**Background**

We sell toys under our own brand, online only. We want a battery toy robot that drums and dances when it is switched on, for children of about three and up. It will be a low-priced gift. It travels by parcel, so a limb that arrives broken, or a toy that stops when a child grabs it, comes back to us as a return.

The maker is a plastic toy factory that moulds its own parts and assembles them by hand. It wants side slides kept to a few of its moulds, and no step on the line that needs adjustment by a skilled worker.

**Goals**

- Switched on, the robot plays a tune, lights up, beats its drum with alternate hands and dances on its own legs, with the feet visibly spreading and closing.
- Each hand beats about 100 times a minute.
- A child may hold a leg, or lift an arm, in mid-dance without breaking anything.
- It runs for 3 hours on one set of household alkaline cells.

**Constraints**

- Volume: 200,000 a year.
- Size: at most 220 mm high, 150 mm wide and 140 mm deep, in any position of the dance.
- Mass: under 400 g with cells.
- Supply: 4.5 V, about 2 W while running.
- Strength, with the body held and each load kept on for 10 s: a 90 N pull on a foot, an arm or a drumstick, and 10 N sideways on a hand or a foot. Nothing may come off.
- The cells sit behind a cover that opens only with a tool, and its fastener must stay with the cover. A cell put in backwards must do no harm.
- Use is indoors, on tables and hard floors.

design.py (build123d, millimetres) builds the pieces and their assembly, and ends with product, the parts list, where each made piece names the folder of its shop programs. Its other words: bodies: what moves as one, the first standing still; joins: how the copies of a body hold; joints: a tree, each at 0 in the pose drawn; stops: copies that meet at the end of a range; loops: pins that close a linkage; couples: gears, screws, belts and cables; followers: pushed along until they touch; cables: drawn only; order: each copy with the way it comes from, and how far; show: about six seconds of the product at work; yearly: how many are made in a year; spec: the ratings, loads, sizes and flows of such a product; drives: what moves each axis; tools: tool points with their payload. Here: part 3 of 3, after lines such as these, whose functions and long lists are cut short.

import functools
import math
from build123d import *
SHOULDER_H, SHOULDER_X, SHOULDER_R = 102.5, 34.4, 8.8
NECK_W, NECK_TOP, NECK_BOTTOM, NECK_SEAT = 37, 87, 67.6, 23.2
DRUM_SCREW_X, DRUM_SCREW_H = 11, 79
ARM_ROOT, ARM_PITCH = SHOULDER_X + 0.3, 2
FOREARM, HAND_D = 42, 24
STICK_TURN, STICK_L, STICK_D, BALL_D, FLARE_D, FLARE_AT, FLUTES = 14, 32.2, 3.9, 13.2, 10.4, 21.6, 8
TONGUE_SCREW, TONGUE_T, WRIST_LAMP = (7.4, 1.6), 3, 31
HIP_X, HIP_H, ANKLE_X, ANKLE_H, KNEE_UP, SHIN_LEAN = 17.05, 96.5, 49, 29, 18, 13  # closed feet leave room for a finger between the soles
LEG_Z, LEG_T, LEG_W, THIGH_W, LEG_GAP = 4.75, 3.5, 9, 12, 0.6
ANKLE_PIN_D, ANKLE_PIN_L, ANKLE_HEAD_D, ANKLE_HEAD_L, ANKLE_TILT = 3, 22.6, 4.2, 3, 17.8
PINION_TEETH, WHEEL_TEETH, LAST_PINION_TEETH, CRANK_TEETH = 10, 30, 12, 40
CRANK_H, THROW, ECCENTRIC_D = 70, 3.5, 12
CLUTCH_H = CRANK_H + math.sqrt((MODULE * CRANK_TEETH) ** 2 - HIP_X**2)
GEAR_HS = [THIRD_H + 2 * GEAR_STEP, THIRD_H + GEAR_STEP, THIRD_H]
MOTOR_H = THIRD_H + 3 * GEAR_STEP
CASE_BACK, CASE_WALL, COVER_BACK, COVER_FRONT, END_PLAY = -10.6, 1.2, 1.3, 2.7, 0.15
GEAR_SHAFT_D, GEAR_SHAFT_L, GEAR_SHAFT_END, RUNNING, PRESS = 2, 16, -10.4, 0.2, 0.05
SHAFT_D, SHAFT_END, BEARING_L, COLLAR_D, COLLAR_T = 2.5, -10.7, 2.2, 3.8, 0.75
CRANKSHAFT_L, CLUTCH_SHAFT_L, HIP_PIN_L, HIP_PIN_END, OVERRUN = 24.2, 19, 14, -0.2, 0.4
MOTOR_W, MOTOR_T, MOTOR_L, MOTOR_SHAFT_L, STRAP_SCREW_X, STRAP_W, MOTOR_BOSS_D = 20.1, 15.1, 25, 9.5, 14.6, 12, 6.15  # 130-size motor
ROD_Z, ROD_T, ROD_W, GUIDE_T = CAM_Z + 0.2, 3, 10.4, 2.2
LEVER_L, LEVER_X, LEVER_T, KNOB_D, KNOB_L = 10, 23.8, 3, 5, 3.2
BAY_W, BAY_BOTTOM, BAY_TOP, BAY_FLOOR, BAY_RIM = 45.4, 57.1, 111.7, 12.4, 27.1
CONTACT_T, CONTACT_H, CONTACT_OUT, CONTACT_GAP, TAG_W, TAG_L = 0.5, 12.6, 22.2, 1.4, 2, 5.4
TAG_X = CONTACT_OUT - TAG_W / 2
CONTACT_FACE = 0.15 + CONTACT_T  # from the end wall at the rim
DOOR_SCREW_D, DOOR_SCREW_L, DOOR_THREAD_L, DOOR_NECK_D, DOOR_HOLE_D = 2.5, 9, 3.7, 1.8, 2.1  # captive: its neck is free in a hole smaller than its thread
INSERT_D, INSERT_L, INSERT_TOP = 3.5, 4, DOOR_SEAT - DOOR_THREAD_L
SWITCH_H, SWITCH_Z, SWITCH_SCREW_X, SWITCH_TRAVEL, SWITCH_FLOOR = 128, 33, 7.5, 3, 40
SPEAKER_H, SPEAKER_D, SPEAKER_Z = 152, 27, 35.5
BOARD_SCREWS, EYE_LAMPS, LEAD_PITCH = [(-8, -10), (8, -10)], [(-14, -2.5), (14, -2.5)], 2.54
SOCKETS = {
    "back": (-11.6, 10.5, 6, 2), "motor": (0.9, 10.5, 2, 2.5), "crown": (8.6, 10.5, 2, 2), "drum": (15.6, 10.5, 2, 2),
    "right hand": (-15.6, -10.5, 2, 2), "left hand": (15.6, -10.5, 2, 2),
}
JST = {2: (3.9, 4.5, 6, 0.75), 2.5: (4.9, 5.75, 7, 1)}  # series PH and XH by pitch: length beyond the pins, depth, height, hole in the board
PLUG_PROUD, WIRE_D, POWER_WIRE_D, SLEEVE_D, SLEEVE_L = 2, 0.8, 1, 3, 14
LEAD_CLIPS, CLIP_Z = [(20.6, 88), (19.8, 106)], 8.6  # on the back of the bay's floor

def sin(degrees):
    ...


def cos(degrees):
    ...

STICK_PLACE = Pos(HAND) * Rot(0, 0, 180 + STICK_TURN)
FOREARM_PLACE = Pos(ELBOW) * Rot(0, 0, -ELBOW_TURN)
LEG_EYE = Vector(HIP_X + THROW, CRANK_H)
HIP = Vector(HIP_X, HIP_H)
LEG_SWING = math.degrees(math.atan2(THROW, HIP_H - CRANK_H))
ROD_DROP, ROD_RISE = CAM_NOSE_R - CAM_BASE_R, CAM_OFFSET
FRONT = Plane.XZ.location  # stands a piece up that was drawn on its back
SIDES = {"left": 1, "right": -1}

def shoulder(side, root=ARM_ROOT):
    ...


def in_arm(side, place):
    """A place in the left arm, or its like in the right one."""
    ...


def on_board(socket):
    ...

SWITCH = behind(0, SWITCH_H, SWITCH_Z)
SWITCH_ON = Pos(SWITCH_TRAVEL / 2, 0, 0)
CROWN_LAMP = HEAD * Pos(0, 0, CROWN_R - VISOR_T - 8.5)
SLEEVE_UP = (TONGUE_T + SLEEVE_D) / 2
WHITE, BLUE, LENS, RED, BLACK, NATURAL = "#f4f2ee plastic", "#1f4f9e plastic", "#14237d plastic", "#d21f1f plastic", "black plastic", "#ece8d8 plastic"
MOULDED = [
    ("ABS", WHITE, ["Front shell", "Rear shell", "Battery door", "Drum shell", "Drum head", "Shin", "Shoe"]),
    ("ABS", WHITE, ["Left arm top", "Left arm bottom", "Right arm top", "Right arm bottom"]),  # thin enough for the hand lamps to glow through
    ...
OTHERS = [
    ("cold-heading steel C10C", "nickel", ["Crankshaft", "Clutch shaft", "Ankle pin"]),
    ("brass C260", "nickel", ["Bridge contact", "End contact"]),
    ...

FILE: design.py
MOTOR_UNIT, SWITCH_UNIT = "brushed DC motor, size 130, knurled shaft, 4.5 V 1.5 W 9000 rpm", "slide switch SS12F15, 0.5 A 50 V"
PIECES = {
    **{name: {"folder": name.lower().replace(" ", "_"), "material": material, "finish": finish} for material, finish, names in MOULDED + OTHERS for name in names},
    "Motor": {"bought": MOTOR_UNIT, "material": "steel", "finish": "zinc steel", "grams": 16},
    "Motor shaft": {"bought": MOTOR_UNIT, "material": "steel", "finish": "steel", "grams": 0.9},
    "Switch": {"bought": SWITCH_UNIT, "material": "steel", "finish": "nickel", "grams": 1},
    "Switch slider": {"bought": SWITCH_UNIT, "material": "PA6", "finish": BLACK, "grams": 0.2},
    "Speaker": {"bought": "speaker 27 mm, 8 ohm 0.25 W", "material": "steel", "finish": "zinc steel", "grams": 5},
    **{name: {"bought": "LED 5", "finish": "clear"} for name in ("Eye lamp", "Crown lamp", "Drum lamp")},
    "Hand lamp": {"bought": "LED 3", "finish": "clear"},
    "Lead sleeve": {"bought": f"PVC sleeve {SLEEVE_D} x {SLEEVE_L}", "material": "PVC", "finish": BLACK},
    "Cell": {"bought": "CELL AA", "grams": 23},  # alkaline
    "Gear shaft": {"bought": f"ISO2338 {GEAR_SHAFT_D}x{GEAR_SHAFT_L}"},
    "Hip pin": {"bought": f"ISO2338 {SHAFT_D}x{HIP_PIN_L}"},
    **{
        name: {"bought": bought, "material": "PA6", "finish": NATURAL, "grams": grams}
        for name, bought, grams in (
            ("Back socket", "JST PH header B6B-PH-K, 2 A", 0.4), ("Back plug", "JST PH plug PHR-6, crimped, 2 A", 0.3),
            ("Motor socket", "JST XH header B2B-XH-A, 3 A", 0.25), ("Motor plug", "JST XH plug XHP-2, crimped, 3 A", 0.2),
            ("Lamp socket", "JST PH header B2B-PH-K, 2 A", 0.15), ("Lamp plug", "JST PH plug PHR-2, crimped, 2 A", 0.1),
        )
    },
    "Door insert": {"bought": f"INSERT M{DOOR_SCREW_D}x{INSERT_L}"},
    "Door screw": {
        "bought": f"captive pan head screw M{DOOR_SCREW_D} x {DOOR_SCREW_L}, necked", "material": "steel", "finish": "zinc steel", "grams": 0.4,
        "threads": [{"male": True, "d": DOOR_SCREW_D, "pitch": 0.45, "from": [0, 0, DOOR_THREAD_L - DOOR_SCREW_L], "to": [0, 0, -DOOR_SCREW_L]}],
    },
    **{f"{name} screw": {"bought": "TAPPING 2.3x8"} for name in ("Shell", "Case", "Mount", "Plate", "Board", "Drum", "Arm", "Sole")},
    **{f"{name} screw": {"bought": "TAPPING 2.3x6"} for name in ("Strap", "Visor")},
    "Switch screw": {"bought": "TAPPING 2x6"},
}

UP, DOWN, AHEAD, BACK = [0, 0, 1], [0, 0, -1], [0, -1, 0], [0, 1, 0]


def copies(name, first, last=None):
    return [f"{name}-{k}" for k in range(first, (last or first) + 1)]


def spot(place, x=0, y=0, z=0):
    return [round(v, 3) for v in (place * Pos(x, y, z)).position]


def hinge(name, on, at, axis=AHEAD, **more):
    return {"name": name, "type": "hinge", "on": on, "moves": name, "at": at, "axis": axis, **more}


def put(what, way=None, travel=None):
    return {"put": [what] if isinstance(what, str) else what, **({"from": way, "travel": travel} if way else {})}


def group(name, *steps):
    return {"group": name, "steps": list(steps)}


# The train, from the left crank back to the motor: body, height of its axis, its copies, and how it follows the one before.
# The power runs the other way, and the clutch gear slips on its shaft under overload
TRAIN = [
    ("clutch", CLUTCH_H, ["Clutch shaft-1", "Clutch gear-1", "Clutch dog-1", "Clutch spring-1", "Centre gear-1"], "left crank", -1, ["Centre gear-1", "Crank gear-1"]),
    ("third gear", GEAR_HS[2], ["Third gear-1"], "clutch", -CRANK_TEETH / LAST_PINION_TEETH, ["Third gear-1", "Clutch gear-1"]),
    ("second gear", GEAR_HS[1], ["Second gear-1"], "third gear", -WHEEL_TEETH / PINION_TEETH, ["Second gear-1", "Third gear-1"]),
    ("first gear", GEAR_HS[0], ["First gear-1"], "second gear", -WHEEL_TEETH / PINION_TEETH, ["First gear-1", "Second gear-1"]),
    ("rotor", MOTOR_H, ["Motor shaft-1", "Motor pinion-1"], "first gear", -WHEEL_TEETH / PINION_TEETH, ["Motor pinion-1", "First gear-1"]),
]
IN_TORSO = {
    1: [
        "Front shell", "Rear shell", "Visor", "Brow lens", "Crown lens", "Drum shell", "Drum head", "Battery door", "Gear case",
        "Gear cover", "Motor", "Motor strap", "Retaining plate", "Board", "Crown lamp", "Drum lamp", "Speaker", "Switch", "Door screw",
        "Door insert", "Back socket", "Back plug", "Motor socket", "Motor plug",
    ],
    2: ["Ear lens", "Hip pin", "Eye lamp", "Bridge contact", "End contact", "Strap screw", "Board screw", "Visor screw", "Drum screw", "Switch screw"],
    3: ["Gear shaft", "Contact spring", "Cell", "Mount screw", "Plate screw"],
    4: ["Case screw", "Lamp socket", "Lamp plug"],
    6: ["Shell screw"],
}
bodies = {
    "torso": [copy for count, names in IN_TORSO.items() for name in names for copy in copies(name, 1, count)],
    **{name: members for name, _, members, *_ in TRAIN}, "switch": ["Switch slider-1", "Switch cap-1"],
}
joints = [hinge(name, "torso", [0, 0, h]) for name, h, *_ in TRAIN]
joints.append({"name": "switch", "type": "slide", "on": "torso", "moves": "switch", "at": spot(SWITCH * SWITCH_ON), "axis": [1, 0, 0], "range": [0, SWITCH_TRAVEL]})
couples = [{"follows": name, "drive": drive, "ratio": ratio, "between": pair} for name, _, _, drive, ratio, pair in TRAIN]
couples.append({"follows": "right crank", "drive": "clutch", "ratio": -1, "between": ["Crank gear-2", "Centre gear-1"]})
stops = [{"joint": "switch", "at": end, "between": ["Switch slider-1", "Switch-1"]} for end in (0, SWITCH_TRAVEL)]
sockets, plugs = ([f"Back {half}-1", f"Motor {half}-1", *copies(f"Lamp {half}", 1, 4)] for half in ("socket", "plug"))
joins = [
    ["Motor pinion-1", "Motor shaft-1", "press"], ["Centre gear-1", "Clutch shaft-1", "press"],
    ["Clutch dog-1", "Clutch shaft-1", "press"], ["Switch cap-1", "Switch slider-1", "press"],
    *[[pin_copy, "Gear cover-1", "press"] for pin_copy in copies("Gear shaft", 1, 3) + copies("Hip pin", 1, 2)],
    ["Brow lens-1", "Front shell-1", "glue"], ["Drum head-1", "Drum shell-1", "glue"], ["Speaker-1", "Rear shell-1", "glue"],
    ["Crown lamp-1", "Crown lens-1", "glue"], ["Drum lamp-1", "Front shell-1", "glue"],
    *[[part, "Board-1", "solder"] for part in copies("Eye lamp", 1, 2) + sockets],
    *[[plug, socket, "press"] for plug, socket in zip(plugs, sockets)],
    ["Door insert-1", "Rear shell-1", "press"],
    *[[contact, "Rear shell-1", "press"] for contact in copies("Bridge contact", 1, 2) + copies("End contact", 1, 2)],
    ["Contact spring-1", "Bridge contact-2", "solder"], ["Contact spring-2", "Bridge contact-1", "solder"], ["Contact spring-3", "End contact-2", "solder"],
]
loops, followers, limb_groups = [], [], []

HIP_SWING = math.degrees(math.asin(THROW / (HIP_H - CRANK_H)))
LEG_REACH = (HIP - LEG_EYE).length
ARM_RANGE = [round(math.degrees(math.asin(sin(ARM_PITCH) + lift / LEVER_L)) - ARM_PITCH, 1) for lift in (-ROD_DROP, ROD_RISE)]
ANKLE_RANGE = [round(SHIN_LEAN + end * ANKLE_TILT, 1) for end in (-1, 1)]
for k, (side, s) in enumerate(SIDES.items(), 1):
    crank, hip, leg, ankle, foot, rod, arm, stick = (f"{side} {name}" for name in ("crank", "hip", "leg", "ankle", "foot", "rod", "arm", "stick"))
    top, bottom, push_rod = (f"{side.capitalize()} {name}-1" for name in ("arm top", "arm bottom", "push rod"))
    sticks, arm_screws, sole_screws = (copies(name, 2 * k - 1, 2 * k) for name in ("Stick half", "Arm screw", "Sole screw"))
    outward, hip_at = [0, -s, 0], [s * HIP_X, -LEG_Z, HIP_H]
    bodies |= {
        crank: [f"Crankshaft-{k}", f"Crank gear-{k}", f"Eccentric-{k}"],
        hip: [f"Hip block-{k}"],
        leg: [f"Leg bar-{k}", f"Shin-{k}", f"Ankle pin-{k}"],
        foot: [f"Shoe-{k}", f"Sole-{k}", *sole_screws],
        rod: [push_rod],
        arm: [f"Shoulder lever-{k}", top, bottom, f"Hand lamp-{k}", f"Lead sleeve-{k}", *arm_screws],
        stick: sticks,
    }
    joins += [
        [f"Crank gear-{k}", f"Crankshaft-{k}", "press"], [f"Eccentric-{k}", f"Crankshaft-{k}", "press"],
        [f"Ankle pin-{k}", f"Leg bar-{k}", "press"], [f"Shin-{k}", f"Leg bar-{k}", "press"], [*sticks, "glue"], [f"Hand lamp-{k}", top, "glue"],
    ]
    joints += [
        hinge(crank, "torso", [s * HIP_X, 0, CRANK_H]),
        hinge(hip, "torso", hip_at, outward, range=[round(end * HIP_SWING - LEG_SWING, 1) for end in (-1, 1)]),
        {
            "name": leg, "type": "slide", "on": hip, "moves": leg, "at": hip_at, "axis": [-s * sin(LEG_SWING), 0, cos(LEG_SWING)],
            "range": [round(LEG_REACH - HIP_H + CRANK_H + end * THROW, 2) for end in (-1, 1)],
        },
        # The floor turns the ankle; its whole range is free only when the toy is picked up
        hinge(ankle, leg, [s * ANKLE_X, -LEG_Z, ANKLE_H], outward, moves=foot, range=ANKLE_RANGE, holds_by="load", lifted=True),
        {"name": rod, "type": "slide", "on": "torso", "moves": rod, "at": [s * HIP_X, -ROD_Z - ROD_T / 2, HIP_H], "axis": UP, "range": [-ROD_DROP, ROD_RISE]},
        hinge(arm, "torso", [s * SHOULDER_X, 0, SHOULDER_H], [-1, 0, 0], range=ARM_RANGE),
        hinge(stick, arm, spot(in_arm(s, STICK_PLACE)), spot(Location(in_arm(s, STICK_PLACE).position).inverse() * in_arm(s, STICK_PLACE), 1)),
    ]
    stops += [{"joint": ankle, "at": end, "between": [f"Shoe-{k}", f"Shin-{k}"]} for end in ANKLE_RANGE]
    # The arm's weight keeps its lever on the rod, and the rod on its cam
    followers += [{"joint": rod, "between": [push_rod, f"Eccentric-{k}"], "toward": -1}, {"joint": arm, "between": [f"Shoulder lever-{k}", push_rod], "toward": -1}]
    loops.append({"between": [leg, crank], "at": [s * LEG_EYE.X, -LEG_Z, CRANK_H], "axis": AHEAD})
    arm_down = spot(Rot(-ARM_PITCH, 0, 0), z=-1)
    limb_groups += [
        group(crank, put(f"Crankshaft-{k}"), put(f"Crank gear-{k}", AHEAD, 25)),
        group(
            leg, put(f"Leg bar-{k}"), put(f"Shin-{k}", [s * sin(SHIN_LEAN), 0, -cos(SHIN_LEAN)], 40), put(f"Shoe-{k}", DOWN, 20),
            put(f"Ankle pin-{k}", BACK, 35), put(f"Sole-{k}", DOWN, 20), put(sole_screws, DOWN, 25),
        ),
        group(f"{side} lever", put(f"Shoulder lever-{k}"), put(f"Lead sleeve-{k}", [-v for v in arm_down], 8)),
        group(stick, put(sticks[0]), put(sticks[1], [s * v for v in arm_down], 8)),
        group(
            arm, put(top), put(f"@{side} lever", arm_down, 15), put(f"Hand lamp-{k}", arm_down, 15),
            put(f"@{stick}", arm_down, 15), put(bottom, arm_down, 20), put(arm_screws, arm_down, 20),
        ),
    ]

for joint in joints:
    if joint["name"] in ("left ankle", "left leg", "left hip"):
        joint |= {"on": joint["moves"], "moves": joint["on"], "axis": [-v for v in joint["axis"]]}
bodies = {"left foot": bodies.pop("left foot"), **bodies}

order = [
    *limb_groups,
    group("clutch", put("Clutch shaft-1"), *[put(name, AHEAD, 20) for name in ("Centre gear-1", "Clutch spring-1", "Clutch gear-1", "Clutch dog-1")]),
    group("board", put("Board-1"), put(copies("Eye lamp", 1, 2), AHEAD, 8), put(sockets, BACK, 8)),
    group(
        "mechanism",
        put("Gear cover-1"), put(copies("Hip pin", 1, 2), AHEAD, 15),
        put(["Motor-1", "Motor shaft-1"], AHEAD, 20), put("Motor strap-1", AHEAD, 25), put(copies("Strap screw", 1, 2), AHEAD, 28), put("Motor pinion-1", BACK, 10),
        # The third gear slides down between the clutch's two wheels before its shaft goes in
        put("@clutch", BACK, 22), {"put": ["Third gear-1"], "path": [[0, 0, 7], [0, 22, 0]]}, put(copies("Gear shaft", 1, 3), BACK, 20),
        put("Second gear-1", BACK, 22), put("First gear-1", BACK, 22),
        put("@left crank", BACK, 25), put("@right crank", BACK, 25), put("Gear case-1", BACK, 15), put(copies("Case screw", 1, 4), BACK, 15),
        put(copies("Hip block", 1, 2), AHEAD, 12), put("@left leg", AHEAD, 15), put("@right leg", AHEAD, 15), put(copies("Eccentric", 1, 2), AHEAD, 12),
        put(["Left push rod-1", "Right push rod-1"], AHEAD, 10), put("Retaining plate-1", AHEAD, 10), put(copies("Plate screw", 1, 3), AHEAD, 15),
        put("@board", BACK, 20), put(copies("Board screw", 1, 2), BACK, 15), put("Motor plug-1", BACK, 10),
    ),
    group("drum", put("Drum shell-1"), put("Drum head-1", UP, 10)),
    group("crown", put("Crown lens-1"), put("Crown lamp-1", DOWN, 12)),
    group("switch", put(["Switch-1", "Switch slider-1"]), put("Switch cap-1", BACK, 6)),
    group("top bridge", put("Bridge contact-1"), put("Contact spring-2", DOWN, 5)),
    group("bottom bridge", put("Bridge contact-2"), put("Contact spring-1", UP, 5)),
    group("minus contact", put("End contact-2"), put("Contact spring-3", UP, 5)),
    group(
        "back",
        put("Rear shell-1"), put("Speaker-1", AHEAD, 45), put("@switch", AHEAD, 50), put(copies("Switch screw", 1, 2), AHEAD, 45),
        *[put(name, BACK, 25) for name in ("@top bridge", "@bottom bridge", "@minus contact", "End contact-1", "Door insert-1")],
    ),
    put("Front shell-1"), put("Visor-1", AHEAD, 25), put(copies("Visor screw", 1, 2), BACK, 45), put("Brow lens-1", BACK, 45),
    put("@drum", AHEAD, 15), put(copies("Drum screw", 1, 2), BACK, 35), put("Drum lamp-1", BACK, 30),
    *[{"put": [f"@{side} arm"], "path": [[0, 16, 0], [s * 50, 0, 0]]} for side, s in SIDES.items()],
    put("@mechanism", BACK, 45), put(copies("Mount screw", 1, 3), BACK, 30),
    put(copies("Ear lens", 1, 2), BACK, 20), put("@crown", BACK, 35), put(["Back plug-1", *copies("Lamp plug", 1, 4)], BACK, 10),
    put("@back", BACK, 40), put(copies("Shell screw", 1, 6), BACK, 45),
    put(copies("Cell", 1, 3), BACK, 20),
    {"put": ["Battery door-1"], "turn": {"at": [0, BAY_RIM, BAY_TOP], "axis": [1, 0, 0], "angle": 15}, "path": [[0, 0.8, -3], [0, 15, 0]]},
    put("Door screw-1", BACK, 12),
]


def dance(crank):
    """The pose at a crank angle. Both soles stay flat on the floor, and the body rocks toward the shorter leg."""
    swings, ankles = [], []
    for s in SIDES.values():
        eye = Vector(HIP_X + THROW * cos(crank), CRANK_H + s * THROW * sin(crank))
        swings.append(math.degrees(math.atan2(eye.X - HIP_X, HIP_H - eye.Y)) - LEG_SWING)
        ankles.append(eye + (Vector(ANKLE_X, ANKLE_H) - LEG_EYE).rotate(Axis.Z, swings[-1]))
    rock = math.degrees(math.atan2(ankles[0].Y - ankles[1].Y, ankles[0].X + ankles[1].X))
    return {"left crank": crank, **{f"{side} ankle": round(s * rock - swing, 2) for (side, s), swing in zip(SIDES.items(), swings)}}


def lead(colour, *points, d=WIRE_D):
    """A wire through (body, place) pairs, or through plain (x, height, ahead) on the torso."""
    points = [p if len(p) == 2 else ("torso", spot(FRONT, *p)) for p in points]
    places = [Vector(place) for _, place in points]
    legs = [(b - a).normalized() for a, b in zip(places, places[1:])]
    ways = [(a + b).normalized() for a, b in zip(legs[:1] + legs, legs + legs[-1:])]
    return {"d": d, "finish": f"{colour} plastic", "through": [[body, place, [round(v, 3) for v in way]] for (body, place), way in zip(points, ways)]}


def to_plug(name, way, over_top=False):
    """The last stretch into one way of a plug; over_top: it comes from ahead, round the board's top edge."""
    *_, ways, pitch = SOCKETS[name]
    x, behind_seam, height = spot(on_board(name), (way - (ways + 1) / 2) * pitch, 0, JST[pitch][2] + PLUG_PROUD)
    loop = [(x, height + 9, -6), (x, height + 9, -behind_seam - 4), (x, height + 4.5, -behind_seam - 8)] if over_top else []
    return [*loop, (x, height, -behind_seam - 4), (x, height, -behind_seam)]


def slack(side, pole):
    return [(side * x, height, pole / 2 - 24) for x, height in ((14, 134), (26, 145), (22, 156))]


def hand_lead(side, pole):
    s, body = SIDES[side], f"{side} arm"
    along = [(WRIST_LAMP - 5.5, 0, pole * LEAD_PITCH / 2), (WRIST_LAMP / 2, 2.8, 1.2 + pole / 2), (4, 4.2, 1.8 + pole / 2)]
    elbow = [spot(FOREARM_PLACE, *p) for p in along] + [(13.4, -3.4, 2.4 + pole / 2), (7.4, 1.8, 2.8 + pole / 2)]
    groove = [(x, pole * 0.45, SLEEVE_UP) for x in (1.6, -5, LEVER_X - ARM_ROOT - 1.8)]
    neck = [(s * x + pole / 2, height, z) for x, height, z in ((18.6, 108, -2.2), (18.6, 116, -5), (19.5, 126, -12), (16.5, 134, -20))]
    return lead("red" if pole > 0 else "white", *[(body, spot(shoulder(s), s * x, y, z)) for x, y, z in elbow + groove], *neck, *to_plug(f"{side} hand", 2 if pole > 0 else 1))


# One rail: 4.5 V from three AA cells, through a reverse-polarity MOSFET, a 0.75 A resettable fuse and a 4 A main MOSFET; 0.45 A running, 1.7 A with the motor stalled.
# The switch is the only stop. It carries 1 mA to the main MOSFET's gate, and cuts the whole rail.
# The motor hangs on a 5 A MOSFET with a flyback diode, the speaker (0.17 A and 0.22 W peak) on a transistor and 18 ohm,
# and each of the six lamps (7 mA peak) on the sound chip through a resistor; the eye lamps stand on the board.
# Cells and motor have 26 AWG leads, the rest 28 AWG. All end in keyed plugs on the board's back: one of six ways for the rear shell's cells, switch and speaker,
# whose leads lie in loops in the head, a wider one for the motor, and four that may be swapped for the lamps.
TAG_Z, PLUS_TAG_H, MINUS_TAG_H = TAG_L - BAY_FLOOR - 0.8, BAY_TOP - CONTACT_FACE, BAY_BOTTOM + CONTACT_T
ROUND_GEARBOX = [
    (-25.3, 59.6, -5.5), (-29.2, 65, -3.5), (-30.6, 70.5, -3), (-28.9, 76.8, -3.5), (-24.2, 81.9, -6), *[(-x, height, -CLIP_Z) for x, height in LEAD_CLIPS],
    (-20.5, 122, -8), (-29, 136, -10), (-32, 150, -16), (-20, 157, -23), (-11, 159, -22),
]

cables = [
    lead("red", (TAG_X, PLUS_TAG_H + CONTACT_T, TAG_Z), (21.5, 120, -7), (28, 136, -11), (22, 146, -20), (2, 150, -23), (-5.5, 157, -22), *to_plug("back", 1), d=POWER_WIRE_D),
    lead("black", (-TAG_X - TAG_W / 2, MINUS_TAG_H - 0.2, TAG_Z), *ROUND_GEARBOX, *to_plug("back", 2), d=POWER_WIRE_D),
    *[hand_lead(side, pole) for side in SIDES for pole in (1, -1)],
]
for way, pole, colour in ((1, 1, "red"), (2, -1, "black")):
    switch_pin, motor_tag = (pole - 1) * SWITCH_TRAVEL / 2, (4 * pole, MOTOR_H + MOTOR_T / 2 + 1.4, COVER_FRONT + MOTOR_L - 2.3)
    past_motor = [(x + pole / 2, height, z) for x, height, z in ((4, 90, 16), (11.4, 105, 16), (13.4, 115, 15), (13.7, 124, 14.6), (12.6, 133, 12), (9.6, 147, 10))]
    cables += [
        lead(colour, motor_tag, (3.4 * pole, 138, 20), (2 * pole, 150, 6), (1 + 1.25 * pole, 163, 2), *to_plug("motor", way, True), d=POWER_WIRE_D),
        lead("orange", (switch_pin, SWITCH_H, 8.5 - SWITCH_Z), (switch_pin - 3, 129, -21), *slack(-1, pole), (pole - 14, 160, -23), *to_plug("back", 2 + way)),
        lead("yellow", (2.5 * pole, SPEAKER_H - 10, 4.2 - SPEAKER_Z), (2.5 * pole + 2, 139, -27), *slack(1, pole), (0, 164 + pole, -26), (pole - 13, 163, -23), *to_plug("back", 4 + way)),
        lead("blue", (pole * LEAD_PITCH / 2, spot(CROWN_LAMP, z=-4)[2], 0), (pole * LEAD_PITCH / 2 + 1.5, 174, -1), *to_plug("crown", way, True)),
        lead("green", (pole * LEAD_PITCH / 2, DRUM_SCREW_H + 0.3, NECK_SEAT - 8.5), *past_motor, (14.5 + pole, 162, 3), *to_plug("drum", way, True)),
    ]

product = {
    "name": "Drumming and dancing toy robot",
    "yearly": 200000,
    "pieces": PIECES,
    "bodies": bodies,
    "joins": joins,
    "joints": joints,
    "stops": stops,
    "loops": loops,
    "couples": couples,
    "followers": followers,
    # 0.8 mN m at 9000 rpm through 90:1 and five meshes of 90%; the peak is what the clutch passes, and the dance takes 19 to 42 mN m.
    # The one motor turns both cranks, so these figures are for the two together
    "drives": [{"joint": "left crank", "by": ["Motor-1", "Motor shaft-1"], "rated": 0.042, "peak": 0.058, "speed": 600}],
    "tools": [{"on": f"Stick half-{k}", "at": spot(in_arm(s, STICK_PLACE), STICK_L), "payload_kg": 0} for k, s in ((1, 1), (3, -1))],
    "cables": cables,
    "order": order,
    "show": [{"light": True, "seconds": 0.5}, *[{"move": dance(crank), "seconds": 0.05, "steady": True} for crank in range(30, 9 * 360 + 1, 30)]],
    "spec": {
        "grams": 335,
        "volts": 4.5,
        "watts": 2,
        "run_hours": 3,
        "work": [{"drive": "left crank", "by": "motor", "out": "left leg", "travel": 2 * THROW, "newtons": 3.3, "rated": 42}],  # a leg lifts the whole toy
        # Abuse, with the body held: 90 N pulls on a shoe, an arm or a stick, and 10 N across a hand or a sole, which passes the 0.45 N m of the toy torque test.
        # Each pull lasts 10 s. The worst, along a stick, puts 5 N m and 26 MPa on the arm's journal.
        "loads": [
            {"on": "Sole-2", "newtons": 90, "way": DOWN},
            {"on": "Sole-2", "newtons": 10, "way": AHEAD},
            {"on": "Stick half-1", "newtons": 90, "way": spot(Rot(0, 0, STICK_TURN), -1), "at": spot(in_arm(1, STICK_PLACE), STICK_L)},
            {"on": "Left arm top-1", "newtons": 90, "way": AHEAD, "at": spot(in_arm(1, STICK_PLACE), z=HAND_D / 2)},
            {"on": "Left arm top-1", "newtons": 10, "way": DOWN, "at": spot(in_arm(1, STICK_PLACE), z=HAND_D / 2)},
        ],
    },
}
